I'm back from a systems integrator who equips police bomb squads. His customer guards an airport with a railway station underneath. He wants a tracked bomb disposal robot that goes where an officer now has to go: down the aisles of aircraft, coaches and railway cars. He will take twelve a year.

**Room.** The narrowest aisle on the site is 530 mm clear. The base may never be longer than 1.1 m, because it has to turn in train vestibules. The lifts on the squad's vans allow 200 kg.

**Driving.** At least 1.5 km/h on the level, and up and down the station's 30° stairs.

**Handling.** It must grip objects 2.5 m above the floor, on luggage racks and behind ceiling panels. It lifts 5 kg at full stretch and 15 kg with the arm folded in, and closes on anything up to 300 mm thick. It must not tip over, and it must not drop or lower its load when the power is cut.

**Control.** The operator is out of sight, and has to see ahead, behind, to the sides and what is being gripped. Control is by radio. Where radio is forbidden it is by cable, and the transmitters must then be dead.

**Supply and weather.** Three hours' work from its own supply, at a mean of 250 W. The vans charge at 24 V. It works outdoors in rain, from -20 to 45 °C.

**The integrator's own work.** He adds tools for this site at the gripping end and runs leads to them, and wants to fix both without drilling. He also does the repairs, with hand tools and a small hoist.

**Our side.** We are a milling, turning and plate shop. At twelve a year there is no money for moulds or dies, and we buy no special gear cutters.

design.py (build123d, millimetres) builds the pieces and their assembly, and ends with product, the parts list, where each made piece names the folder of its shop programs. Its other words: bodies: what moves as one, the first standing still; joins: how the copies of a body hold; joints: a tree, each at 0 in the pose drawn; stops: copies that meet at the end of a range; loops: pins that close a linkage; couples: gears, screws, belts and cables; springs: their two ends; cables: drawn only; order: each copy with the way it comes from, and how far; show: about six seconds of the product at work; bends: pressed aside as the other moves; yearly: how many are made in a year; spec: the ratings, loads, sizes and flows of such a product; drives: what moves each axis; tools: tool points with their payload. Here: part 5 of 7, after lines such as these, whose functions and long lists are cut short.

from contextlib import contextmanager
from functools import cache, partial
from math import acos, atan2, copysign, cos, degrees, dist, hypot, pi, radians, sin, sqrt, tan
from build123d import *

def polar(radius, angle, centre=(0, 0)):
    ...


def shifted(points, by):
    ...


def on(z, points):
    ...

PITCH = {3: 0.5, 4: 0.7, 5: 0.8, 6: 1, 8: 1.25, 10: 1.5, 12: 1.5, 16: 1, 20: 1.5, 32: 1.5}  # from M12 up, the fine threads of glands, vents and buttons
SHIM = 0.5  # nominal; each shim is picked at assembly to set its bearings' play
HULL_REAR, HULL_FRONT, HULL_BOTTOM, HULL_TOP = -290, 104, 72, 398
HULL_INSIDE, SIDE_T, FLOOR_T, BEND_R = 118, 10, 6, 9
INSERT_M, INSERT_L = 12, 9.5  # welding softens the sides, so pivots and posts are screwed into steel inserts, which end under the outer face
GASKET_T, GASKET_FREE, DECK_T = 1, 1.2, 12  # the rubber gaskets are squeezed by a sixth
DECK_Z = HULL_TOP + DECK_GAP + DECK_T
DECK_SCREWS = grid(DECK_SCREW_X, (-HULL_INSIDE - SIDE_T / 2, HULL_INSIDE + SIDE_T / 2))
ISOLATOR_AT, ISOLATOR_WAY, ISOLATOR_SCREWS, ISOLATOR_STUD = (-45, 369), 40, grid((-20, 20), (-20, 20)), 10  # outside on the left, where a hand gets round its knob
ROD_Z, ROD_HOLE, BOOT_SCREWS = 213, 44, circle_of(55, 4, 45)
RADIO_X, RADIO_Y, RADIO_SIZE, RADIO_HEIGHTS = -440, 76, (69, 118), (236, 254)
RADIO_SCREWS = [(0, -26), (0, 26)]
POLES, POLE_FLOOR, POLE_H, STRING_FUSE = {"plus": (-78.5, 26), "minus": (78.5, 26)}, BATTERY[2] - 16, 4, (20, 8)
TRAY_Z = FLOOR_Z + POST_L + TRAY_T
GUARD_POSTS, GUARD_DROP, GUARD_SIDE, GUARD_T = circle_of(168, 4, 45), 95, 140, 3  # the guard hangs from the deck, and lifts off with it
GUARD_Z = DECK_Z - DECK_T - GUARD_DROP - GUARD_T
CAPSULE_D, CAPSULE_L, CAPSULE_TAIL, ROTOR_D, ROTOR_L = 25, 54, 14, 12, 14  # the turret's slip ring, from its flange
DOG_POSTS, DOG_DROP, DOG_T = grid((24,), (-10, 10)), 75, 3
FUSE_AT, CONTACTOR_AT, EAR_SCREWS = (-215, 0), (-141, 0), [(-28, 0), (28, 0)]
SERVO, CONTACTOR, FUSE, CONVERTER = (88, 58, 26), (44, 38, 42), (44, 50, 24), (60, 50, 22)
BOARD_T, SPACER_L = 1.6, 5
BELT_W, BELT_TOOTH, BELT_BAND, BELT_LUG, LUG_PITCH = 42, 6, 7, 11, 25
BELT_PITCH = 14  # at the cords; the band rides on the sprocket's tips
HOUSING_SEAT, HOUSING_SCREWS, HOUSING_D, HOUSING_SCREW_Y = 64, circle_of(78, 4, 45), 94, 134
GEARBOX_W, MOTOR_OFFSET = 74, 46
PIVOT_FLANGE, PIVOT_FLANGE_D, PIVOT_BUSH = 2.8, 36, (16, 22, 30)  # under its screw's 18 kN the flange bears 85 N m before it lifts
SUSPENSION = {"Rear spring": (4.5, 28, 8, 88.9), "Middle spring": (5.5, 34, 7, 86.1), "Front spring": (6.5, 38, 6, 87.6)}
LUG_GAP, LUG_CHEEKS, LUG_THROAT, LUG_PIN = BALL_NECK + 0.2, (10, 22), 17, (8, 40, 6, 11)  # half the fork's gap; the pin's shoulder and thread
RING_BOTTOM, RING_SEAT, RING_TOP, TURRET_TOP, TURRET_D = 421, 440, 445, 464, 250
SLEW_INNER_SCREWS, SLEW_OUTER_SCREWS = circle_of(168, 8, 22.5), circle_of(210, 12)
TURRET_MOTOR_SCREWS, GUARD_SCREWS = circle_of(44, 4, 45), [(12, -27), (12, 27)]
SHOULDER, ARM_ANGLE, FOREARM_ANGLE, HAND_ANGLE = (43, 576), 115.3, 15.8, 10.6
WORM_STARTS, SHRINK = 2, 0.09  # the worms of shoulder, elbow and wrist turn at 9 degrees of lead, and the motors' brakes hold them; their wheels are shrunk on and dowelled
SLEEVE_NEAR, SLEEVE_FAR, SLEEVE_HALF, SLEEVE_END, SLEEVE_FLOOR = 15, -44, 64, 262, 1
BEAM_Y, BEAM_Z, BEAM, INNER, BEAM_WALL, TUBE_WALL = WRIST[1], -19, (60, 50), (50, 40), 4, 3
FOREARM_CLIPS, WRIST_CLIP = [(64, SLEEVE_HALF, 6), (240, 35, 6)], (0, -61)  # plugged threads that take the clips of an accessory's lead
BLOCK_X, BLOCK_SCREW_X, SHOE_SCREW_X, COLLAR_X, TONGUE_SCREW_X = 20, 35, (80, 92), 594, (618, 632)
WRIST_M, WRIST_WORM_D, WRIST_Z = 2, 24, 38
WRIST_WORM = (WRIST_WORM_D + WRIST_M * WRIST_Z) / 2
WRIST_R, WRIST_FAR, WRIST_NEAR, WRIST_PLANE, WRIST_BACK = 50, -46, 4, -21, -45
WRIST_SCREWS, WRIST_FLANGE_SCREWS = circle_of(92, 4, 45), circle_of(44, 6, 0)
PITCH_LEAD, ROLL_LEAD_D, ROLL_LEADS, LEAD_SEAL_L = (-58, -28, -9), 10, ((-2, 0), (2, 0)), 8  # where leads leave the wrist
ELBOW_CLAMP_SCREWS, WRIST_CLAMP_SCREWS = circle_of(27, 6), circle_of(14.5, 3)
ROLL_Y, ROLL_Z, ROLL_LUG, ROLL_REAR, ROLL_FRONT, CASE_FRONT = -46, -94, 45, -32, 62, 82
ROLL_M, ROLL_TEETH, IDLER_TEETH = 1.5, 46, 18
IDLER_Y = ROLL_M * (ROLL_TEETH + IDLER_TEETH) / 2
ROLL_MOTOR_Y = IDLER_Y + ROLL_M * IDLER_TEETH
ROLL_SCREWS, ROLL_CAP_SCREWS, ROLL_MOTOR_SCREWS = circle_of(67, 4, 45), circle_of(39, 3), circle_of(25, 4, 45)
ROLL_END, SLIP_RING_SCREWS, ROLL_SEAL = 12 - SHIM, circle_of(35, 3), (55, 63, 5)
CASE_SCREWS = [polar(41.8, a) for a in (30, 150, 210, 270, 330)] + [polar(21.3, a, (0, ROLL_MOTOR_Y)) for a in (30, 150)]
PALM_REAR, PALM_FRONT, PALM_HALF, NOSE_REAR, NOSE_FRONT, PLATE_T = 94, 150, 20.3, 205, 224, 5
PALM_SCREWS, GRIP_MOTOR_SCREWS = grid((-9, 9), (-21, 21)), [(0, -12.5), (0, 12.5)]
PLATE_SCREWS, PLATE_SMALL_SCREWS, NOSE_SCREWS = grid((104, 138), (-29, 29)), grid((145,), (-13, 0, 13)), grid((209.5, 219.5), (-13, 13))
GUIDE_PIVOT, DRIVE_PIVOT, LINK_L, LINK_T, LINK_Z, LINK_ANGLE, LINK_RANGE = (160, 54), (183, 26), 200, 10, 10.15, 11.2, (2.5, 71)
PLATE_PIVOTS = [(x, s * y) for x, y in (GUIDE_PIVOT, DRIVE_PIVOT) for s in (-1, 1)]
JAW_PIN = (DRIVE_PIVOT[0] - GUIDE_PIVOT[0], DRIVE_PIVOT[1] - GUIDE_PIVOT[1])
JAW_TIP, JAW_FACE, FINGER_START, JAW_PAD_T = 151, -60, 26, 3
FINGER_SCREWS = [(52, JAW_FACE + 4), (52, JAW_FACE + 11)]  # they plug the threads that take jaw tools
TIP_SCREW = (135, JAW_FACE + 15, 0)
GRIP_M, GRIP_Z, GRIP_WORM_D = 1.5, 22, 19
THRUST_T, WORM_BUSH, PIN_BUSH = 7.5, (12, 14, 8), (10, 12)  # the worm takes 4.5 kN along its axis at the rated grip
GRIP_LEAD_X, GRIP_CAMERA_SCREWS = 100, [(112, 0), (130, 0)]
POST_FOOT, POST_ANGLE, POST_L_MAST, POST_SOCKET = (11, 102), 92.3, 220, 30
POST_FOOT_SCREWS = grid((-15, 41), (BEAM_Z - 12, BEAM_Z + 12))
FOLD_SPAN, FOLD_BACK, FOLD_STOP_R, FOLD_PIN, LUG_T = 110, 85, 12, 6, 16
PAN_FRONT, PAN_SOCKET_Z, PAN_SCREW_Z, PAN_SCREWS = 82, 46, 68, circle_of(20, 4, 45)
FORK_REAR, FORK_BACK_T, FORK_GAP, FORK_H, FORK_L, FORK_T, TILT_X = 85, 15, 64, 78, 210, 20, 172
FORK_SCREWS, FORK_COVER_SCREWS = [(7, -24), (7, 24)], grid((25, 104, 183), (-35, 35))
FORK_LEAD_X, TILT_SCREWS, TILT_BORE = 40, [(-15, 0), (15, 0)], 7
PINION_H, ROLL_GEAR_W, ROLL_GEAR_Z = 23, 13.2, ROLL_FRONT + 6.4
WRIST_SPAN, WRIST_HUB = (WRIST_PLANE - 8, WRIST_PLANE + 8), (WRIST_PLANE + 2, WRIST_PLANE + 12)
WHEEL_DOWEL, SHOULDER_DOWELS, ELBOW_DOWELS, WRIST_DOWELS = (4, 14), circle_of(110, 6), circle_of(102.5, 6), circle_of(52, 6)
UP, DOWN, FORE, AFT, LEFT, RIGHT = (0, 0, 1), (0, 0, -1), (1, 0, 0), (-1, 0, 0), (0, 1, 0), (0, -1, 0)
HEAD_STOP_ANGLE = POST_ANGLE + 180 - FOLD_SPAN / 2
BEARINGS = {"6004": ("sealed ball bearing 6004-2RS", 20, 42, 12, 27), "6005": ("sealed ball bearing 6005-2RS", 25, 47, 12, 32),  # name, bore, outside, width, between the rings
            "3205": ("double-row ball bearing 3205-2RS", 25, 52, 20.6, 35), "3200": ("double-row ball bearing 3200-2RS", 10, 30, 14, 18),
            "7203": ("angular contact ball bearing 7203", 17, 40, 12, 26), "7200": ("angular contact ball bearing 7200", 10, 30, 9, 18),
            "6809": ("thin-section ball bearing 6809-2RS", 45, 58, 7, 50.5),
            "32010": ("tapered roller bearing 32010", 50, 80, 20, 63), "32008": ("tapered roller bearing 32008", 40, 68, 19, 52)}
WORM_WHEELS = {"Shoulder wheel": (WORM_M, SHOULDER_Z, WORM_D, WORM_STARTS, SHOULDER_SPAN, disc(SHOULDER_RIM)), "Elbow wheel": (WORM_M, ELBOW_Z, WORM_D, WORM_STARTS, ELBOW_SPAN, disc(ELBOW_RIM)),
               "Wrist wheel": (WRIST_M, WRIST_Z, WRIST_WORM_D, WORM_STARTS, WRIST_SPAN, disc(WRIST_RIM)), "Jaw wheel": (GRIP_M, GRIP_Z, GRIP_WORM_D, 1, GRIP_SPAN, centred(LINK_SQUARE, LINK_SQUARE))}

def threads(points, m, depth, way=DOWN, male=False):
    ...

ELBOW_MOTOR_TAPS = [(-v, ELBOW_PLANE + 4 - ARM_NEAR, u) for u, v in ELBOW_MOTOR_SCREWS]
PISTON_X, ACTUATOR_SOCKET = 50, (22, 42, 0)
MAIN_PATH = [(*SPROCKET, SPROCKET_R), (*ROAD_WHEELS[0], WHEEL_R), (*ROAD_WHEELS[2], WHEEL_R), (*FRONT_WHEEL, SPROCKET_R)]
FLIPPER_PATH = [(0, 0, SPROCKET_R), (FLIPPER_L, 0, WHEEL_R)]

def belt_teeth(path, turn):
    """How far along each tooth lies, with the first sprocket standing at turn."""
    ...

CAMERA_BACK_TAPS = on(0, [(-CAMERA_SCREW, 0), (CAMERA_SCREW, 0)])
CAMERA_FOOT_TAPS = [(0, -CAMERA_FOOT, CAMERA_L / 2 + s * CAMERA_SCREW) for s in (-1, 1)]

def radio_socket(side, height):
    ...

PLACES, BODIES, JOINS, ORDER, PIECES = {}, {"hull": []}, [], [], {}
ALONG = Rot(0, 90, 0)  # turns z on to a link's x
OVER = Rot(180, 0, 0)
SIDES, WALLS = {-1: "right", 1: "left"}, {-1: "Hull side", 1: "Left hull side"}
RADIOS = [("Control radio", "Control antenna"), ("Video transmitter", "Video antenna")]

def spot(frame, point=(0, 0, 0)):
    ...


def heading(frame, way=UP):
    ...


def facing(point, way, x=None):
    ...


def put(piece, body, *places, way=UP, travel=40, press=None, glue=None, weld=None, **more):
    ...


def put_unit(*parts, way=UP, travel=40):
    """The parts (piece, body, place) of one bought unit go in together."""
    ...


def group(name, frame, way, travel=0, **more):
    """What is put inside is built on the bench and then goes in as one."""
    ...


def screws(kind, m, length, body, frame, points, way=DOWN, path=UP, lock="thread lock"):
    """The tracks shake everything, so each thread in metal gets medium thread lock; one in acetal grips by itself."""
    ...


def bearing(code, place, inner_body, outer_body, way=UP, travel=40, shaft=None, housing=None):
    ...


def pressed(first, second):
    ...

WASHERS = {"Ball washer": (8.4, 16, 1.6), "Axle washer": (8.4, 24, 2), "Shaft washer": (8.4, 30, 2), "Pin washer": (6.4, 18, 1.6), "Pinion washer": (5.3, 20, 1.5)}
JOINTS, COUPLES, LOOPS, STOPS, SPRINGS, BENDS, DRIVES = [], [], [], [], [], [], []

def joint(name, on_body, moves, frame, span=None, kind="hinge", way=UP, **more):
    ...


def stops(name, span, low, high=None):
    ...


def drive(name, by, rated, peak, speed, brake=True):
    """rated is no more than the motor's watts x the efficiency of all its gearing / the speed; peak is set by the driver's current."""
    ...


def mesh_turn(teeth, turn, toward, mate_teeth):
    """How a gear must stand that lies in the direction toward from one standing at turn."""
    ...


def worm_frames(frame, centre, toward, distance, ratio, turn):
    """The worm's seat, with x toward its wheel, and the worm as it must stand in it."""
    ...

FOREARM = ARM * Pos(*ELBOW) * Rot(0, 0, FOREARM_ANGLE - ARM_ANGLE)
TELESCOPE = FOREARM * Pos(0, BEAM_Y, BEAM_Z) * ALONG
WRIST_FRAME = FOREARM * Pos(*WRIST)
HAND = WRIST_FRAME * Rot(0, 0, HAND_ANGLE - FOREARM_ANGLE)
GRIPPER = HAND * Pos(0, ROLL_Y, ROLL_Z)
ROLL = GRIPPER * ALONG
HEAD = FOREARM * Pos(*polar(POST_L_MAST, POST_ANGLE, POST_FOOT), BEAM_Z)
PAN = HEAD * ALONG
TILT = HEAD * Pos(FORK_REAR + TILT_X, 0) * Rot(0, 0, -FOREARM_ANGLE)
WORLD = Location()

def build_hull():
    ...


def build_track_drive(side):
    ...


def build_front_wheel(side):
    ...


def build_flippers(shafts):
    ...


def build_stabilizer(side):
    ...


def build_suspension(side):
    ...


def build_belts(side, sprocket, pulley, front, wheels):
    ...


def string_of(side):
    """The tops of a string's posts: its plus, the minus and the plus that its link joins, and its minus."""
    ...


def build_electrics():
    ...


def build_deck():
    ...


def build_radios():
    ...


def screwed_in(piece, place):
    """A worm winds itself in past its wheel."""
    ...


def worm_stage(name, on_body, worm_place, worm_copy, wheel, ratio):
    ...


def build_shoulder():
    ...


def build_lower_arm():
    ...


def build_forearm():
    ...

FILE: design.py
def build_gripper():
    seat, turned = worm_frames(GRIPPER, (*DRIVE_PIVOT, 0), -90, DRIVE_PIVOT[1], GRIP_Z, LINK_ANGLE)
    with group("palm", ROLL, UP, 80):
        palm = put("Palm", "gripper", ROLL)
        motor = put_unit(("Grip gearmotor", "gripper", ROLL * Pos(0, 0, PALM_REAR + 36)), ("Grip gearmotor shaft", "jaws worm", turned * Pos(0, 0, PALM_REAR + 36 - DRIVE_PIVOT[0])), way=DOWN, travel=60)
        screws("Cap", 3, 20, "gripper", ROLL, on(PALM_FRONT - 5, GRIP_MOTOR_SCREWS))
        put("Worm bush", "gripper", ROLL * Pos(0, 0, PALM_FRONT - WORM_BUSH[2]), press=palm)
    screws("Cap", 4, 40, "gripper", ROLL, on(PALM_FRONT - 25, PALM_SCREWS))
    thrust = lambda place, way: put_unit(("Thrust bearing", "gripper", place), ("Thrust bearing washer", "jaws worm", place * Pos(0, 0, THRUST_T - 2.75)), way=way)
    thrust(ROLL * Pos(0, 0, PALM_FRONT), UP)
    screw_copy = put("Jaw worm", "jaws worm", turned)
    thrust(ROLL * Pos(0, 0, NOSE_REAR) * OVER, DOWN)
    with group("nose", ROLL, UP, 40):
        nose = put("Nose block", "gripper", ROLL)
        put("Worm bush", "gripper", ROLL * Pos(0, 0, NOSE_REAR), way=DOWN, press=nose)
    wheels = []
    for name, half, quarter in (("upper", GRIPPER, 0), ("lower", GRIPPER * OVER, 90)):
        drive_link, guide_link = (half * Pos(*at) * Rot(0, 0, LINK_ANGLE) for at in (DRIVE_PIVOT, GUIDE_PIVOT))
        jaw = half * Pos(*polar(LINK_L, LINK_ANGLE, GUIDE_PIVOT))
        with group(f"{name} finger", half, LEFT, 80):
            finger = put("Jaw", f"{name} jaw", jaw)
            put("Jaw bush", f"{name} jaw", *[jaw * Pos(*at, -10) for at in ((0, 0), JAW_PIN)], press=finger)
            put("Jaw pad", f"{name} jaw", jaw * Pos(0, JAW_FACE) * Rot(90, 0, 0), glue=finger)
            for s in (-1, 1):
                screws("Button", 3, 6, f"{name} jaw", jaw, on(s * 16, FINGER_SCREWS), (0, 0, -s))
            screws("Button", 4, 6, f"{name} jaw", jaw, [TIP_SCREW], RIGHT)
            hood = put("Jaw hood", "gripper", half)
            wheels.append(put("Jaw wheel", f"{name} drive link", drive_link * Rot(0, 0, quarter), way=[heading(Rot(0, 0, -LINK_ANGLE - quarter), (0, -50, 0))]))
            put("Jaw spindle", f"{name} drive link", drive_link, travel=55)
            for piece, body, place in (("Drive link", f"{name} drive link", drive_link), ("Guide link", f"{name} guide link", guide_link)):
                pair = [put(piece, body, place * Pos(0, 0, LINK_Z)), put(piece, body, place * Pos(0, 0, -LINK_Z - LINK_T), way=DOWN)]
                put("Dowel 10x40", body, place * Pos(LINK_L, 0, -20), travel=45, press=pair)
            put("Dowel 10x50", body, place * Pos(0, 0, -25), travel=55, press=pair)
        JOINS.append([hood, palm, "glue"])  # sealant, also where the two hoods meet
        span = [a - LINK_ANGLE for a in LINK_RANGE]
        joint("jaws" if name == "upper" else "lower drive link", "gripper", f"{name} drive link", drive_link * Pos(0, 0, PALM_HALF + 2), span if name == "upper" else None)
        joint(f"{name} guide link", f"{name} jaw", f"{name} guide link", jaw)
        joint(f"{name} jaw", f"{name} drive link", f"{name} jaw", drive_link * Pos(LINK_L, 0))
        LOOPS.append({"between": [f"{name} guide link", "gripper"], "at": spot(guide_link, (0, 0, PALM_HALF + 2)), "axis": heading(guide_link)})
    for name, half in zip(SIDES.values(), (GRIPPER, GRIPPER * OVER)):
        with group(f"{name} gripper plate", half, UP, 40):
            side_plate = put("Gripper plate", "gripper", half * Pos(0, 0, PALM_HALF))
            put("Plate bush", "gripper", *[half * Pos(*at, PALM_HALF) for at in PLATE_PIVOTS], press=side_plate)
        screws("Countersunk", 4, 12, "gripper", half, on(PALM_HALF + PLATE_T, PLATE_SCREWS))
        screws("Countersunk", 3, 10, "gripper", half, on(PALM_HALF + PLATE_T, PLATE_SMALL_SCREWS))
        screws("Button", 4, 12, "gripper", half, on(PALM_HALF + PLATE_T, NOSE_SCREWS))
    put("Grommet 5", "gripper", half * Pos(GRIP_LEAD_X, 0, PALM_HALF + PLATE_T), travel=8, press=side_plate)
    put("Gripper camera", "gripper", GRIPPER * Pos(0, 0, -PALM_HALF - PLATE_T), way=DOWN)
    screws("Button", 3, 8, "gripper", GRIPPER, on(-PALM_HALF - PLATE_T - 4, GRIP_CAMERA_SCREWS), UP)
    worm_stage("jaws", "gripper", turned, screw_copy, wheels[0], -GRIP_Z)
    COUPLES.append({"follows": "lower drive link", "drive": "jaws worm", "ratio": -1 / GRIP_Z, "between": [wheels[1], screw_copy]})
    drive("jaws", motor, 70, 100, 4, False)  # 20 W x 0.6 x 0.43 of the worm, which is sure to lock itself only at rest; for both jaws, 175 N each


def build_roll():
    housing = put("Roll housing", "hand", ROLL)
    put("Twin lead seal", "hand", ROLL * facing((6 - ROLL_LUG, -ROLL_Y, 0), AFT, LEFT), travel=18, press=housing)
    wrist_shaft = put("Wrist shaft", "hand", HAND, glue=housing)
    screws("Countersunk", 5, 16, "hand", HAND, on(-48, WRIST_FLANGE_SCREWS))
    rings, seated = zip(*[bearing("6809", ROLL * Pos(0, 0, z), "gripper", "hand", way, 60) for z, way in ((12, DOWN), (ROLL_FRONT - 7, UP))])
    JOINS.extend([outer, housing, "glue"] for outer in seated)  # retaining compound
    case = put("Roll gear case", "hand", ROLL, glue=housing)
    screws("Countersunk", 4, 12, "hand", ROLL, on(ROLL_FRONT + 6, ROLL_SCREWS))
    idler_turn = mesh_turn(ROLL_TEETH, 0, 90, IDLER_TEETH)
    idler = ROLL * Pos(0, IDLER_Y) * Rot(0, 0, idler_turn)
    pinion = ROLL * Pos(0, ROLL_MOTOR_Y) * Rot(0, 0, mesh_turn(IDLER_TEETH, idler_turn, 90, IDLER_TEETH))
    motor = put_unit(("Roll gearmotor", "hand", ROLL * Pos(0, ROLL_MOTOR_Y, ROLL_FRONT)), ("Roll gearmotor shaft", "roll pinion", pinion * Pos(0, 0, ROLL_FRONT)), way=DOWN, travel=30)
    screws("Countersunk", 3, 12, "hand", ROLL, on(ROLL_FRONT + 6, shifted(ROLL_MOTOR_SCREWS, (0, ROLL_MOTOR_Y))))
    put("Dowel 8x26", "hand", ROLL * Pos(0, IDLER_Y, ROLL_FRONT), press=case)
    put("Roll shaft", "gripper", ROLL, travel=80, press=rings)
    put("Roll idler", "roll idler", idler * Pos(0, 0, ROLL_GEAR_Z))
    put("Roll pinion", "roll pinion", pinion * Pos(0, 0, ROLL_GEAR_Z), press=motor[1])
    cover = put("Roll case cover", "hand", ROLL * Pos(0, 0, CASE_FRONT), glue=case)
    screws("Countersunk", 3, 12, "hand", ROLL, on(CASE_FRONT + 6, CASE_SCREWS))
    put("Roll seal", "hand", ROLL * Pos(0, 0, CASE_FRONT + 0.5), travel=20, press=cover)
    put("Shim ring 45x50", "gripper", ROLL * Pos(0, 0, ROLL_END), way=DOWN, travel=50)
    cap = put("Roll end cap", "gripper", ROLL * Pos(0, 0, ROLL_END - 3), way=DOWN, travel=50)
    screws("Button", 3, 8, "gripper", ROLL, on(ROLL_END - 3, ROLL_CAP_SCREWS), UP)
    rear = ROLL * Pos(0, 0, ROLL_REAR) * OVER
    back = put("Roll rear cover", "hand", rear, glue=housing)
    screws("Countersunk", 4, 12, "hand", rear, on(5, ROLL_SCREWS))
    stator, rotor = put_unit(("Slip ring", "hand", ROLL), ("Slip ring rotor", "gripper", ROLL * Pos(0, 0, -10)), way=DOWN, travel=55)
    screws("Button", 3, 8, "hand", rear, on(7.5, SLIP_RING_SCREWS))
    JOINS.append([stator, back, "glue"])  # sealant under its flange
    JOINS.append([rotor, cap, "glue"])  # a bead of silicone, which pulls free when the slip ring is changed
    joint("wrist roll", "hand", "gripper", ROLL * Pos(0, 0, 58))
    joint("roll idler", "hand", "roll idler", idler * Pos(0, 0, 75))
    joint("roll pinion", "hand", "roll pinion", pinion * Pos(0, 0, 58))
    COUPLES.append({"follows": "roll idler", "drive": "wrist roll", "ratio": -ROLL_TEETH / IDLER_TEETH, "between": ["Roll idler-1", "Roll shaft-1"]})
    COUPLES.append({"follows": "roll pinion", "drive": "roll idler", "ratio": -1, "between": ["Roll pinion-1", "Roll idler-1"]})
    drive("wrist roll", motor, 20, 30, 40)  # 20 W x 0.7
    return wrist_shaft


def build_wrist():
    seat, turned = worm_frames(WRIST_FRAME, (0, 0, WRIST_PLANE), -90, WRIST_WORM, WRIST_Z / WORM_STARTS, HAND_ANGLE - FOREARM_ANGLE)
    with group("wrist", WRIST_FRAME, FORE, 40):  # pressed together on the bench, before it goes into the tube
        housing = put("Wrist housing", "slide", WRIST_FRAME, glue="Inner tube-1")
        put("Lead seal", "slide", WRIST_FRAME * facing(PITCH_LEAD, RIGHT), travel=12, press=housing)
        front, _ = bearing("7200", seat * Pos(0, 0, 24), "wrist pitch worm", "slide", DOWN, 90, housing=housing)
        first, _ = bearing("6005", WRIST_FRAME * Pos(0, 0, WRIST_FAR), "hand", "slide", DOWN, 45, housing=housing)
        with group("roll unit", HAND, DOWN, 50):  # a sleeve backs the first bearing's inner ring through the empty second seat
            shaft = build_roll()
        pressed(first, shaft)
        bearing("6005", WRIST_FRAME * Pos(0, 0, -32), "hand", "slide", travel=45, shaft=shaft, housing=housing)  # by both rings at once
    for s in (-1, 1):
        screws("Button", 5, 12, "slide", TELESCOPE, [(0, s * INNER[0] / 2, z) for z in TONGUE_SCREW_X], (0, -s, 0))
    put("Shim ring 25x31", "hand", HAND * Pos(0, 0, -20))
    with group("wrist wheel", HAND, UP, 40):
        hub = put("Wrist hub", "hand", HAND)
        wheel = put("Wrist wheel", "hand", HAND, way=DOWN, press=hub)
        put("Dowel 4x10", "hand", *[HAND * Pos(*at, WRIST_HUB[0]) for at in WRIST_DOWELS], travel=12, press=hub, glue=wheel)
    clamp = put("Wrist clamp ring", "hand", HAND * Pos(0, 0, WRIST_HUB[1]))
    put("Grommet 8", "hand", HAND * Pos(0, 0, -6), travel=8, press=clamp)
    screws("Button", 3, 8, "hand", HAND, on(-6, WRIST_CLAMP_SCREWS))
    with group("wrist worm", turned, DOWN, **screwed_in("Wrist worm", turned)):
        screw_copy = put("Wrist worm", "wrist pitch worm", turned, glue=front)  # medium-strength retaining compound
        bearing("7200", seat * Pos(0, 0, -33), "wrist pitch worm", "slide", DOWN, shaft=screw_copy, housing=housing)
    put("Shim ring 22x30", "slide", seat * Pos(0, 0, -33 - SHIM), way=DOWN)
    motor = put_unit(("Wrist gearmotor", "slide", seat * Pos(0, 0, WRIST_BACK)), ("Wrist gearmotor shaft", "wrist pitch worm", turned * Pos(0, 0, WRIST_BACK)), way=DOWN, travel=25)
    screws("Cap", 4, 12, "slide", seat, on(WRIST_BACK - 5, [(0, -19.5), (0, 19.5)]), UP)
    put("Wrist cover", "slide", WRIST_FRAME * Pos(0, 0, WRIST_NEAR), glue=housing)
    screws("Countersunk", 3, 8, "slide", WRIST_FRAME, on(WRIST_NEAR + 3, WRIST_SCREWS))
    screws("Button", 4, 6, "slide", WRIST_FRAME, on(WRIST_NEAR, [WRIST_CLIP]))
    build_gripper()
    bend = HAND_ANGLE - FOREARM_ANGLE
    joint("wrist pitch", "slide", "hand", WRIST_FRAME * Pos(0, 0, -33), (-110 - bend, 110 - bend))
    worm_stage("wrist pitch", "slide", turned, screw_copy, wheel, -WRIST_Z / WORM_STARTS)
    drive("wrist pitch", motor, 100, 120, 12.5)  # 60 W x 0.7 x 0.56 of the worm; 15 kg at the level jaws' tips ask 82


def fold_stop(body, place, lug_copy):
    return put("Stop pin", body, place * Pos(FOLD_STOP_R, 0, -14), press=lug_copy), put("Friction washer", body, place, travel=10)


def build_camera_post():
    pivot, up = FOREARM * Pos(*POST_FOOT, BEAM_Z), (*polar(1, POST_ANGLE), 0)
    post = pivot * facing((0, 0, 0), up, UP)
    foot = put("Post foot", "forearm", FOREARM, way=LEFT)
    screws("Button", 5, 18, "forearm", FOREARM, [(x, SLEEVE_HALF + 12, z) for x, z in POST_FOOT_SCREWS], RIGHT)
    low_stop = fold_stop("forearm", pivot * Rot(0, 0, POST_ANGLE + FOLD_BACK - FOLD_SPAN / 2), foot)
    with group("post", pivot, UP, 30):
        tube = put("Post tube", "post", post)
        low, high = (put("Post knuckle", "post", place, way=DOWN, travel=60, glue=tube) for place in (post, post * Pos(0, 0, POST_L_MAST) * OVER))
    put("Clamp lever", "post", pivot * Pos(0, 0, -LUG_T) * Rot(0, 0, -20) * OVER)
    with group("head", HEAD, DOWN, 30):
        housing = put("Pan housing", "head", PAN)
        high_stop = fold_stop("head", HEAD * Rot(0, 0, HEAD_STOP_ANGLE), housing)
        put("Cable gland", "head", PAN * facing((0, -26, PAN_SOCKET_Z), RIGHT), travel=12)
        pan = put_unit(("Pan servo", "head", PAN), ("Pan servo output", "fork", PAN))
        for s in (-1, 1):
            screws("Button", 4, 10, "head", PAN, [(0, s * 26, PAN_SCREW_Z)], (0, -s, 0))
        put("Fork back", "fork", PAN * Pos(0, 0, FORK_REAR))
        screws("Cap", 3, 20, "fork", PAN, on(FORK_REAR + FORK_BACK_T, PAN_SCREWS))
        for name, turn in (("right", Location()), ("left", OVER)):
            arm = HEAD * turn * Pos(FORK_REAR, 0, FORK_GAP / 2)
            axle = arm * Pos(TILT_X, 0)
            with group(f"{name} fork arm", arm, UP, 30):
                prong = put("Fork arm", "fork", arm)
                put("Grommet 9", "fork", arm * Pos(FORK_LEAD_X, 0, 3), travel=25, press=prong)
                if name == "right":
                    tilt = put_unit(("Tilt servo", "fork", axle), ("Tilt servo output", "camera", TILT * Pos(0, 0, FORK_GAP / 2)))
                else:
                    put("Tilt pivot", "fork", axle)
                screws("Countersunk", 3, 8, "fork", axle, on(0, TILT_SCREWS), UP)
                put("Fork cover", "fork", arm * Pos(0, 0, FORK_T))
                screws("Button", 3, 8, "fork", arm, on(FORK_T + 2, FORK_COVER_SCREWS))
            screws("Countersunk", 4, 30, "fork", arm, on(FORK_T, FORK_SCREWS))
            if name == "right":
                lamp = TILT * Pos(-17, 57) * ALONG
                put_unit(("Main camera", "camera", TILT), ("Main camera window", "camera", TILT * Pos(38, -6) * ALONG), ("Camera lamp", "camera", lamp), ("Camera lamp glass", "camera", lamp * Pos(0, 0, 59)), way=DOWN)
    put("Clamp lever", "post", HEAD * Pos(0, 0, -LUG_T) * Rot(0, 0, 180) * OVER)
    for name, on_body, moves, frame, span, knuckle, (pin, washer) in (("post fold", "forearm", "post", pivot, (FOLD_BACK - FOLD_SPAN, FOLD_BACK), low, low_stop), ("head fold", "post", "head", HEAD, (0, FOLD_SPAN), high, high_stop)):
        joint(name, on_body, moves, frame, span, holds_by=[washer, knuckle])
        stops(name, span, (knuckle, pin))
    joint("camera pan", "head", "fork", PAN * Pos(0, 0, 78), (-180, 180))
    joint("camera tilt", "fork", "camera", TILT * Pos(0, 0, FORK_GAP / 2 + 6), (-90, 90))
    drive("camera pan", pan, 3, 6, 30, False)
    drive("camera tilt", tilt, 3, 5, 30, False)


build_hull()
SPROCKETS = [build_track_drive(side) for side in SIDES]
FRONTS = [build_front_wheel(side) for side in SIDES]
build_flippers([shaft for shaft, _, _ in FRONTS])
build_radios()
for side, sprocket, (_, pulley, front) in zip(SIDES, SPROCKETS, FRONTS):
    build_belts(side, sprocket, pulley, front, build_suspension(side))
    build_stabilizer(side)
build_electrics()
put("Deck gasket", "hull", Pos(0, 0, HULL_TOP))
put("Deck spacer", "hull", *[Pos(*at, HULL_TOP) for at in DECK_SCREWS], travel=10)
with group("deck and arm", WORLD, UP, 450):  # hoisted off as one to reach the tray and the batteries
    build_deck()
    build_shoulder()
    build_lower_arm()
    build_forearm()
    build_wrist()
    build_camera_post()
screws("Countersunk", 5, 30, "hull", WORLD, on(DECK_Z, DECK_SCREWS))

# ================================================================ what each piece is
ALUMINIUM, SHEET, STEEL, STAINLESS, BRONZE, ACETAL = "aluminium 6061-T6", "aluminium 5052-H32", "alloy steel 42CrMo4", "stainless steel 303", "phosphor bronze", "acetal (POM)"
OLIVE, BLACK, PALE = "#4d5045 paint", "#2b2c2e paint", "#cfcab4 paint"


def made(material, finish, *names):
    PIECES.update({name: {"folder": name.lower().replace(" ", "_"), "material": material, "finish": finish} for name in names})


def bought(what, *parts, **more):
    """parts: (piece, finish, grams or None); the first takes the further words."""
    for k, (name, finish, grams) in enumerate(parts):
        PIECES[name] = {"bought": what, "finish": finish, **({"grams": grams} if grams else {}), **(more if k == 0 else {})}


made(SHEET, OLIVE, "Hull floor", *WALLS.values(), "Right stabilizer", "Left stabilizer", "Stabilizer knuckle", "Stabilizer doubler", "Tension lug")
made(ALUMINIUM, OLIVE, "Deck", "Service hatch", "Radio shelf", "Hinge bracket", "Actuator lug", "Sprocket", "Wheel flange", "Hub cap", "Road wheel", "Bearing housing", "Flipper frame", "Cross bar", "Pinion guard",
     "Gland plate", "Roller bracket", "Frame retainer")
made(ALUMINIUM, BLACK, "Switch box", "Camera bracket", "Turret plate", "Shoulder housing", "Shoulder cover", "Shoulder worm cap", "Harness cover", "Right cheek", "Left cheek", "Hub cover", "Hub gland cover", "Fork block",
     "Lower arm", "Lower arm cover", "Elbow cover", "Elbow worm cap", "Forearm sleeve", "Sleeve cover", "Sleeve lid", "Wrist housing", "Wrist cover", "Roll housing", "Roll gear case", "Roll case cover", "Roll rear cover",
     "Palm", "Nose block", "Gripper plate", "Jaw", "Post foot", "Post knuckle", "Post tube", "Pan housing", "Fork back", "Fork arm", "Fork cover")
made("aluminium 7075-T6", BLACK, "Drive link", "Guide link")
made("aluminium 6063-T6", PALE, "Outer tube")
made("aluminium 6063-T6", "#cfcab4 anodised aluminium", "Inner tube")
made(ALUMINIUM, "aluminium", "Electronics tray", "Tray post", "Actuator clevis", "Thrust block", "Roll end cap", "Eye spacer", "Screw guard", "Cable guard", "Slip ring dog")
made("structural steel S355", OLIVE, "Bell crank", "Bearing cap")
made(STEEL, "zinc steel", "Wheel axle", "Crank pivot", "Hull spring post", "Crank spring post", "Ball post", "Horn pin")
made(STAINLESS, "stainless steel", "Wheel spacer", "Shaft spacer", "Roller axle", "Clevis pin", "Tilt pivot")
made(STEEL, "blackened steel", "Drive shaft", "Front shaft", "Turret pinion", "Shoulder shaft", "Elbow shaft", "Wrist shaft", "Roll shaft", "Roll pinion", "Arm worm", "Wrist worm", "Jaw worm", "Jaw spindle",
     "Elbow hub", "Wrist hub")
made("stainless steel 304", "stainless steel", "Cord conduit", "Elbow conduit", "Roller stay")
made("PA12", "#2b2c2e plastic", "Jaw hood")
made("steel C45", "#6b6258 paint", "Ring gear")
made("steel C45", "blackened steel", "Elbow clamp ring", "Wrist clamp ring")
made(BRONZE, "bronze", "Roll idler")
made(ACETAL, "#2b2c2e plastic", "Return roller", "Slide shoe", "Guide collar")
made("spring steel", "#5c5850 paint", *SUSPENSION)
made("rubber EPDM", "black rubber", "Hatch gasket", "Box gasket", "Jaw pad", "Friction washer")
made("rubber NBR", "black rubber", "Tube wiper")
made("foam", "black rubber", "Deck gasket", "Battery pad", "Battery buffer")
made("FR4", "green", "Controller board", "Video board", "Driver board", "Junction board")

DARK, BRIGHT = "#1f2022 plastic", "bright steel"

bought("DC motor 24 V 350 W 3000 rpm with encoder, 4 N m motor brake and worm gearbox 40:1", ("Track gearbox", OLIVE, 2900), ("Track motor", OLIVE, 6200), ("Track gearbox output", BRIGHT, 800),
       threads=threads(on(GEARBOX_W / 2, HOUSING_SCREWS), 6, 15) + threads(on(-GEARBOX_W / 2, HOUSING_SCREWS), 6, 15, UP))
bought("DC motor 24 V 60 W 3000 rpm with multi-turn absolute encoder (RS-485), 0.5 N m motor brake and planetary gearbox 175:1", ("Turret gearmotor", DARK, 1500), ("Turret gearmotor shaft", BRIGHT, 80), threads=threads(on(0, TURRET_MOTOR_SCREWS), 4, 10))
bought("DC motor 24 V 150 W 8000 rpm with encoder, 0.4 N m motor brake and right-angle planetary gearbox 222:1", ("Shoulder gearmotor", BLACK, 1800), ("Shoulder gearmotor shaft", BRIGHT, 60))
bought("DC motor 24 V 150 W 8000 rpm with encoder, 0.4 N m motor brake and planetary gearbox 204:1", ("Elbow gearmotor", DARK, 1200), ("Elbow gearmotor shaft", BRIGHT, 75), threads=threads(ELBOW_MOTOR_TAPS, 4, 8, LEFT))
bought("brushless servo motor 24 V 60 W 9600 rpm with CAN drive, multi-turn absolute encoder and planetary gearbox 16:1", ("Telescope gearmotor", DARK, 320), ("Telescope gearmotor shaft", BRIGHT, 12))
bought("brushless servo motor 24 V 60 W 9800 rpm with CAN drive, multi-turn absolute encoder, 0.1 N m motor brake and planetary gearbox 246:1", ("Wrist gearmotor", BLACK, 480), ("Wrist gearmotor shaft", BRIGHT, 14))
bought("brushless servo motor 24 V 20 W 3000 rpm with CAN drive, multi-turn absolute encoder, 0.1 N m motor brake and planetary gearbox 176:1", ("Roll gearmotor", BLACK, 760), ("Roll gearmotor shaft", BRIGHT, 25), threads=threads(on(0, ROLL_MOTOR_SCREWS), 3, 8))
bought("brushless servo motor 24 V 20 W 3600 rpm with CAN drive, multi-turn absolute encoder and planetary gearbox 246:1", ("Grip gearmotor", DARK, 340), ("Grip gearmotor shaft", BRIGHT, 8), threads=threads(on(0, GRIP_MOTOR_SCREWS), 3, 7))
bought("hollow-shaft servo actuator 24 V 8 W 3 N m with CAN drive and encoder", ("Pan servo", DARK, 130), ("Pan servo output", BRIGHT, 25), threads=[t for s in (-1, 1) for t in threads([(0, s * 22, PAN_SCREW_Z)], 4, 8, (0, -s, 0))])
bought("flat servo actuator 24 V 8 W 3 N m with CAN drive and encoder", ("Tilt servo", DARK, 110), ("Tilt servo output", BRIGHT, 20), threads=threads(on(3, TILT_SCREWS), 3, 7, UP))
bought("self-locking linear actuator 24 V 100 W 3 kN with potentiometer, limit switches and flanged rod boot", ("Flipper actuator", DARK, 2900), ("Flipper actuator rod", "chrome", 600),
       ("Rod boot", "black rubber", 12), ("Rod boot ring", "stainless steel", 48))
bought("self-locking linear actuator 24 V 60 W 2 kN with ball ends, potentiometer and limit switches", ("Stabilizer actuator", DARK, 2100), ("Stabilizer actuator shell", "#c9cbcb paint", 350),
       ("Stabilizer actuator rod", "chrome", 450), ("Rod end ball", BRIGHT, 25), threads=threads([ACTUATOR_SOCKET], 12, 7, FORE))
bought("lead screw Tr16x4 with bronze flange nut and end stop", ("Lead screw", BRIGHT, 700), ("Lead nut", "bronze", 80), threads=threads([(0, 0, 33)], 10, 7, male=True))
bought("crossed roller slewing bearing 150 x 225 x 26, sealed", ("Slewing bearing outer ring", BRIGHT, 2100), ("Slewing bearing inner ring", BRIGHT, 1700), threads=threads(on(RING_SEAT, SLEW_OUTER_SCREWS), 6, 16))
for code, (what, *_) in BEARINGS.items():
    for which in ("inner", "outer"):
        bought(what, (f"Bearing {code} {which} ring", BRIGHT, None), material="bearing steel 100Cr6")
bought("capsule slip ring, 12 ways of 2 A, with a potted back, IP65", ("Slip ring", DARK, 35), ("Slip ring rotor", DARK, 8))
bought("capsule slip ring, 4 ways of 15 A and 20 of 2 A, gold on gold", ("Turret slip ring", DARK, 110), ("Turret slip ring rotor", DARK, 15))
bought("absolute encoder read head 5 V, RS-485", ("Encoder head", DARK, 8))
bought("absolute encoder magnet ring 96 x 110", ("Encoder ring", "#55504a plastic", 25))
for name, path, grams in (("Main track", MAIN_PATH, 1750), ("Flipper track", FLIPPER_PATH, 920)):
    count = len(belt_teeth(path, 0))
    bought(f"toothed rubber track belt, {BELT_W} wide, corded, cleated, {count} teeth of {BELT_PITCH} mm pitch, {count * BELT_PITCH} long at the cords", (name, "#3a3c3a rubber", grams), material="rubber")
bought("rubber buffer sleeve 16 x 26 x 13, 90 Shore A", ("Bump buffer", "black rubber", None), material="rubber NBR")
bought("circlip DIN 471 25 x 1.2", ("Circlip 25", "blackened steel", None), material="spring steel", flexible=True)
for (name, (m, teeth, _, starts, _, _)), grams in zip(WORM_WHEELS.items(), (1220, 750, 300, 85)):  # a throat needs the worm's own hob, so a gear cutter supplies them, bored and recessed
    bought(f"throated worm wheel, module {m:g}, {teeth} teeth, for a right-hand {starts}-start worm, aluminium bronze CuAl10Fe5Ni5", (name, "bronze", grams), material="aluminium bronze")
bought("lip seal %g x %g x %g NBR" % ROLL_SEAL, ("Roll seal", "black rubber", None), material="rubber NBR")
bought("lip seal 8 x 18 x 5 NBR", ("Conduit seal", "black rubber", None), material="rubber NBR")
bought("rubber sealing insert for a 7 mm hole and one lead of 3 mm", ("Lead seal", "black rubber", None), material="rubber EPDM")
bought("rubber sealing insert for a 10 mm hole and two leads of 3 mm", ("Twin lead seal", "black rubber", None), material="rubber EPDM")
bought("membrane breather M12 x 1.5 with sealing ring, IP67, 16 litres a minute at 70 mbar", ("Breather", DARK, 4), threads=threads([(0, 0, 0)], 12, 6, male=True))
for d in (4, 5):
    bought(f"P-clip for a lead of {d} mm, M4, black nylon", (f"Lead clip {d}", DARK, 1))
bought("slit rubber cable seal 6 x 12 x 6", ("Harness seal", "black rubber", None), material="rubber EPDM")
bought("lip seal 50 x 68 x 7 NBR", ("Shaft seal", "black rubber", None), material="rubber NBR")
bought("face seal 74 x 83 x 6 NBR", ("Face seal", "black rubber", None), material="rubber NBR")
bought("wiper seal 44 x 52 x 4 NBR", ("Motor seal", "black rubber", None), material="rubber NBR")
bought("rubber sealing insert for a 5.5 mm hole and one lead of 2.5 mm", ("Grommet 5", "black rubber", None), material="rubber EPDM")
for size in ("8", "9", "13"):
    bought(f"flanged rubber cable bush {size} mm", (f"Grommet {size}", "black rubber", None), material="rubber EPDM")
for name, size in (("Crank bush", PIVOT_BUSH), ("Worm bush", WORM_BUSH), ("Jaw bush", (*PIN_BUSH, 20)), ("Plate bush", (*PIN_BUSH, PLATE_T))):
    bought("self-lubricating bronze bush %g x %g x %g" % size, (name, "bronze", None), material=BRONZE)
bought("needle thrust bearing AXK 1226 between two washers LS 1226", ("Thrust bearing", BRIGHT, 13), ("Thrust bearing washer", BRIGHT, 9))
for size in ("22x30", "25x31", "28x40", "40x50", "45x50", "70x80"):
    bought(f"steel shim ring {size}, picked from a set in steps of 0.05", (f"Shim ring {size}", BRIGHT, None))
bought("hardened dowel pin ISO 8734, 6 x 20", ("Stop pin", BRIGHT, None))
bought("parallel key DIN 6885 A 8x7x28", ("Key 8x7x28", BRIGHT, None))
for size in ("4x10", "4x14", "6x16", "8x26", "10x22", "10x40", "10x50", "16x24"):
    bought(f"ISO2338 {size}", (f"Dowel {size}", BRIGHT, None))
for name, size in WASHERS.items():
    bought("washer %g x %g x %g, stainless" % size, (name, "stainless steel", None))
bought("ISO7040 M8", ("Lock nut M8", "stainless steel", None))
bought(f"solid thread insert, M8 in M{INSERT_M} x {PITCH[INSERT_M]}, {INSERT_L} long, stainless, with high-strength thread lock", ("Thread insert, thread lock", "stainless steel", None),
       threads=threads([(0, 0, INSERT_L)], INSERT_M, INSERT_L, male=True) + threads([(0, 0, INSERT_L)], 8, INSERT_L))
bought("ISO4035 M10", ("Thin nut M10, thread lock", BRIGHT, None))
bought("spacer 3.2 x 6 x 5, brass", ("Board spacer", "brass", None))
bought("ring-headed shoulder pin 10 x 125 with M8 end, stainless", ("Hinge pin", "stainless steel", None), threads=threads([(0, 0, -0.2)], 8, 13.8, male=True))
bought("shoulder screw ISO 7379 8 x 40 with M6 end, 12.9", ("Shoulder screw, thread lock", "black zinc steel", None), threads=threads([(0, 0, -LUG_PIN[1])], *LUG_PIN[2:], male=True))
bought("adjustable clamp lever M8 x 30, stainless", ("Clamp lever", "stainless steel", 70), threads=threads([(0, 0, -10)], 8, 20, male=True))
bought("GLAND M12", ("Cable gland", DARK, None))
bought("blanking plug M12 x 1.5", ("Blanking plug", "stainless steel", None), threads=threads([(0, 0, 0)], 12, 6, male=True))
bought("cable gland M20 x 1.5 for 7 to 13 mm", ("Motor gland", DARK, 12), threads=threads([(0, 0, 0)], 20, 8, male=True))
bought("hooded labyrinth vent M32 x 1.5 with mesh and sealing washer, 6 cm2", ("Vent", DARK, 15), threads=threads([(0, 0, 0)], 32, 13, male=True))
bought("gland lock nut M32 x 1.5", ("Vent nut", DARK, 5), threads=threads([(0, 0, 5)], 32, 5))
bought("spacer 5.3 x 8 x 4, stainless", ("Deck spacer", "stainless steel", None))
for name, length in (("Guard spacer", GUARD_DROP), ("Dog spacer", DOG_DROP)):
    bought(f"hexagon spacer M5 x {length}, male and female, steel", (name, "zinc steel", None), threads=threads([(0, 0, 0)], 5, 10, male=True) + threads([(0, 0, length)], 5, 12))
bought("push-in rubber plug for a 34 mm hole", ("Cover plug", "#4d5045 rubber", None), material="rubber EPDM")
for name, what in (("Panel socket", "keyed 8-way M12 panel socket 24 V 4 A, IP67"), ("Charging socket", "keyed M12 charging socket 24 V 12 A, IP67")):
    bought(what, (name, "chrome", 25), threads=threads([(0, 0, 0)], 12, 5, male=True) + threads([(0, 0, 19)], 12, 9))
bought("keyed 8-way M12 cable plug, IP67", ("Cable plug", DARK, 20), threads=threads([(0, 0, 19)], 12, 8, male=True))
bought("sealed colour camera 12 V 3 W with an LED ring that has its own core", ("Drive camera", DARK, 190), ("Side camera", "aluminium", 190), ("Camera window", "#38484a glass", 8))
for name in ("Drive camera", "Side camera"):
    PIECES[name]["threads"] = threads(CAMERA_BACK_TAPS, 4, 10, UP) + threads(CAMERA_FOOT_TAPS, 4, 10, LEFT)
bought("sealed colour bullet camera 12 V 1 W", ("Gripper camera", DARK, 50))
bought("sealed colour zoom camera 12 V 6 W with 10 W lamp, and CAN control of zoom, focus and lamp", ("Main camera", BLACK, 650), ("Main camera window", "#38484a glass", 12), ("Camera lamp", BLACK, 110), ("Camera lamp glass", "clear", 5))
for side, (name, whip), what, height in zip(SIDES, RADIOS, ("sealed data radio 12 V 8 W", "sealed video transmitter 12 V 15 W"), RADIO_HEIGHTS):
    bought(what + " with whip antenna", (name, BLACK, 2300), (whip, DARK, 45), threads=threads(on(0, RADIO_SCREWS), 6, 11, UP) + threads([radio_socket(side, height)], 12, 7, AFT))
bought("emergency stop button 16 mm, 24 V 3 A", ("Stop button", "#d8b52a plastic", 25), ("Stop button knob", "#c8322c plastic", 8), threads=threads([(0, 0, 0)], 16, 8, male=True))
bought("two-pole key switch 12 mm, 24 V 2 A", ("Key switch", "chrome", 25), threads=threads([(0, 0, 0)], 12, 9, male=True))
bought("panel LED lamp 12 V 0.3 W", ("Pilot lamp", "#8fd42a plastic", 4), threads=threads([(0, 0, 0)], 8, 8, male=True))
bought("lead gel battery 12 V 22 Ah with M5 posts", ("Battery", "#55585c plastic", 6700), threads=threads(on(POLE_FLOOR + POLE_H, POLES.values()), 5, 12))
bought("battery terminal fuse 58 V 60 A with insulating bush, breaks 2 kA", ("String fuse", "#d8b52a plastic", 15))
bought("four-quadrant servo drive 24 V 30 A, 45 A peak, with CAN and brake output", ("Track servo drive", "aluminium", 380))
bought("sealed contactor 24 V 100 A with a 12 V 2 W coil", ("Contactor", DARK, 300))
bought("battery isolator switch 24 V 100 A, surface mounted, IP66", ("Battery isolator", "#8a2a24 plastic", 110))
bought("fuse block with a time-lag 60 A main fuse, five blade fuses and a negative bus", ("Fuse holder", "#8a2a24 plastic", 120))
bought("isolated DC/DC converter 24 V to 12 V 100 W with remote switch and low-battery cut-off", ("Converter", "aluminium", 250))
PIECES["Turret gearmotor shaft"]["threads"] = threads([(0, 0, RING_BOTTOM + 22.8 + DECK_T - DECK_Z)], 5, 12)
PIECES["Rod boot"]["material"], PIECES["Rod boot ring"]["threads"] = "rubber NBR", threads(on(-2, BOOT_SCREWS), 3, 4)
PIECES["Pan servo output"]["threads"] = threads(on(FORK_REAR, PAN_SCREWS), 3, 7)

# ================================================================ cables
# Rails: 24 V (21 to 29), 44 Ah from two strings of two batteries, in parallel (10 mm2 leads). Each string has a 60 A fuse on its plus post: the right at its rear, the left at its front.
#   Both plus leads go to the isolator's front stud, and its rear stud to the 60 A main fuse; both minus leads meet on the fuse block's negative bus.
#   Ahead of the contactor: the charging socket (15 A fuse) and the converter (7.5 A fuse), which the key switch's second pole turns on.
#   24 V drives, 60 A: behind the contactor. Its coil current runs through the key switch and both stop buttons, so each of them cuts every drive and drops every brake.
#   12 V, 8 A: from the converter to the controller (3 A fuse) and the video board, where every lead has a fuse of its own: 0.5 A for each camera and the front lamp, 1.5 and 2 A for the radios, 3 A for the arm.
#   5 V and 3.3 V: made on each board, for logic and encoders.
# Track motors (18 A, 45 A peak): each has an 11 mm lead (2 x 4 mm2, brake, encoder) through an M20 gland to the screw terminals of its servo drive, which is on the CAN bus.
# Driver boards: two 40 V bridges, 10 A together. Each plug has the motor, a brake output, two inputs for an encoder or potentiometer, and RS-485 for an absolute encoder. Each hull board has a 10 A fuse.
#   hull, right: right stabilizer (A), flippers (B). hull, left: left stabilizer (A), and on to the arm; its B is spare. hull, middle: turret (A), shoulder with its ring encoder (B).
#   lower arm: elbow with its ring encoder (A); its B is spare.
# The turret's slip ring takes the shoulder's motor and the arm's 24 V on its 15 A ways, the arm's 12 V on two 2 A ways side by side, and brake, encoders, CAN and video on the rest.
# The arm harness (24 V on 1 mm2, 12 V, CAN, two video cores) runs on through the shoulder's shaft and the elbow's conduit to the junction board in the forearm, which fuses three leads:
#   telescope (24 V at 5 A, CAN); head (24 V at 2 A for pan and tilt; 12 V at 2 A and the first video core for camera and lamp; CAN for the servos and for zoom, focus and lamp);
#   wrist cord (24 V on 0.75 mm2 at 7 A, the jaws' own 24 V at 2 A, CAN, 12 V at 0.5 A and the second video core).
#   The cord is spliced in the wrist's tongue to the pitch servo, the roll servo and the wrist's slip ring, which takes it on to the jaws' servo and the gripper's camera.
#   These servos have their drives built in, and every arm axis has an absolute encoder. The controller slows them so that together they stay under the harness's 10 A.
# The video board picks one of the six cameras and sends it to both the transmitter and the control cable's socket. It also switches the front lamp and the cameras' LED rings.
#   A link in the control cable's plug cuts the supply of both radios, with no software between; commands then come by the same RS-485 pair from the cable.
# The controller reads key and stop buttons, lights the pilot lamp, holds the contactor, and talks to the video board, the RS-485 link and the CAN bus.
#   It works out the centre of gravity from the encoders, the tilt sensor on its board, the load that the operator sets (5 or 15 kg) and the suspension's give,
#   and stops any move that would bring it within 40 mm of the tipping line. Flippers and stabilizers count once their potentiometers show them down.
# Leads are threaded with their contacts crimped on, and these then click into the plugs. Those to the deck have loops, and are unplugged with the deck hoisted by 150.
CABLES = []


def cable(d, *legs, bend=4):
    """legs: (body, frame, corners). Each corner is rounded with bend diameters, or as much as there is room for."""
    corners = [(body, Vector(spot(frame, p))) for body, frame, points in legs for p in points]
    ways = [b - a for (_, a), (_, b) in zip(corners, corners[1:])]
    stations = [(*corners[0], ways[0])]
    for k, ((body, at), before, after) in enumerate(zip(corners[1:], ways, ways[1:])):
        wanted = max(bend * d * tan(radians(before.get_angle(after)) / 2), d)
        cut = min(wanted, before.length / (1 if k == 0 else 2), after.length / (1 if k == len(ways) - 2 else 2))
        stations += [(body, at - before.normalized() * cut, before), (body, at + after.normalized() * cut, after)]
    stations.append((*corners[-1], ways[-1]))
    stations = [s for s, before in zip(stations, [None] + stations) if not before or (s[1] - before[1]).length > 0.5]
    CABLES.append({"d": d, "finish": "black rubber", "through": [[body, [round(v, 1) for v in at], [round(v, 3) for v in way.normalized()]] for body, at, way in stations]})


def hull(*points):
    return "hull", WORLD, points


def strip(at, unit, along):
    """A terminal on top of a boxed unit on the tray."""
    return at[0] + along, at[1] + unit[1] / 2 - 7, TRAY_Z + unit[2] + 7


def plug(at, plugs, name):
    return at[0] + plugs[name][0], at[1] + plugs[name][1], TRAY_Z + SPACER_L + BOARD_T


def above(point, z):
    return point[0], point[1], z


def jumper(d, a, b, z, *between):
    cable(d, hull(a, above(a, z), *on(z, between), above(b, z), b))


LOW = GUARD_Z - 7  # the fixed leads stay under the guard


def out_of_rear(start, gland, lane, *outside):
    y, z = gland
    return hull(start, above(start, LOW), *[(start[0] - 14, lane, LOW)] * (start[0] > -100), (-178, lane, LOW), (-240, copysign(32, lane), z + 4), (-258, y, z), (-316, y, z), *outside)


def to_slip_ring(start, angle, *loop):
    cable(6, hull(start, above(start, LOW - 16), *loop, (*polar(36, angle), LOW - 1), (*polar(CAPSULE_D / 2, angle), LOW - 1)), bend=3)


def from_slip_ring(x, y, *further):
    top = GUARD_Z + CAPSULE_L + ROTOR_L
    return "turret", WORLD, [(x, y, top), (x, y, top + 20), *further]


def lay_battery_leads():
    fuse, (x, z) = partial(strip, FUSE_AT, FUSE), ISOLATOR_AT
    to_stud = lambda s: [(x + s * ISOLATOR_STUD, 92, LOW), (x + s * ISOLATOR_STUD, 92, z), (x + s * ISOLATOR_STUD, HULL_INSIDE, z)]
    for side in SIDES:
        plus, first, second, minus = string_of(side)
        head, rise = 0.875 * 5, lambda post, off: [(post[0], post[1] - side * off, post[2] + 3.5), (post[0], 8 * side, post[2] + 3.5), (post[0], 8 * side, 282)]
        cable(6, hull((first[0] - side * head, first[1], first[2] + 3.5), (second[0] + side * head, second[1], second[2] + 3.5)))
        to_isolator, to_bus = (([(-262, -8, 318), (-190, 44, 318), (-100, 44, LOW), (-60, 44, LOW)], [(60, -42, 286), (-70, -42, 286), (-150, -36, 318)]) if side < 0 else
                               ([(66, 44, 288), (20, 92, LOW)], [(-262, 8, 312)]))
        cable(6, hull(*rise(plus, STRING_FUSE[0] / 2), *to_isolator, *to_stud(1)), bend=3)
        cable(6, hull(*rise(minus, head), *to_bus, above(fuse(-9), 315 - 3 * side), fuse(-9)), bend=3)
    cable(6, hull(*to_stud(-1)[::-1], (-72, 52, LOW), (-110, 52, LOW), (-190, 52, 330), above(fuse(-15), 330), fuse(-15)), bend=3)
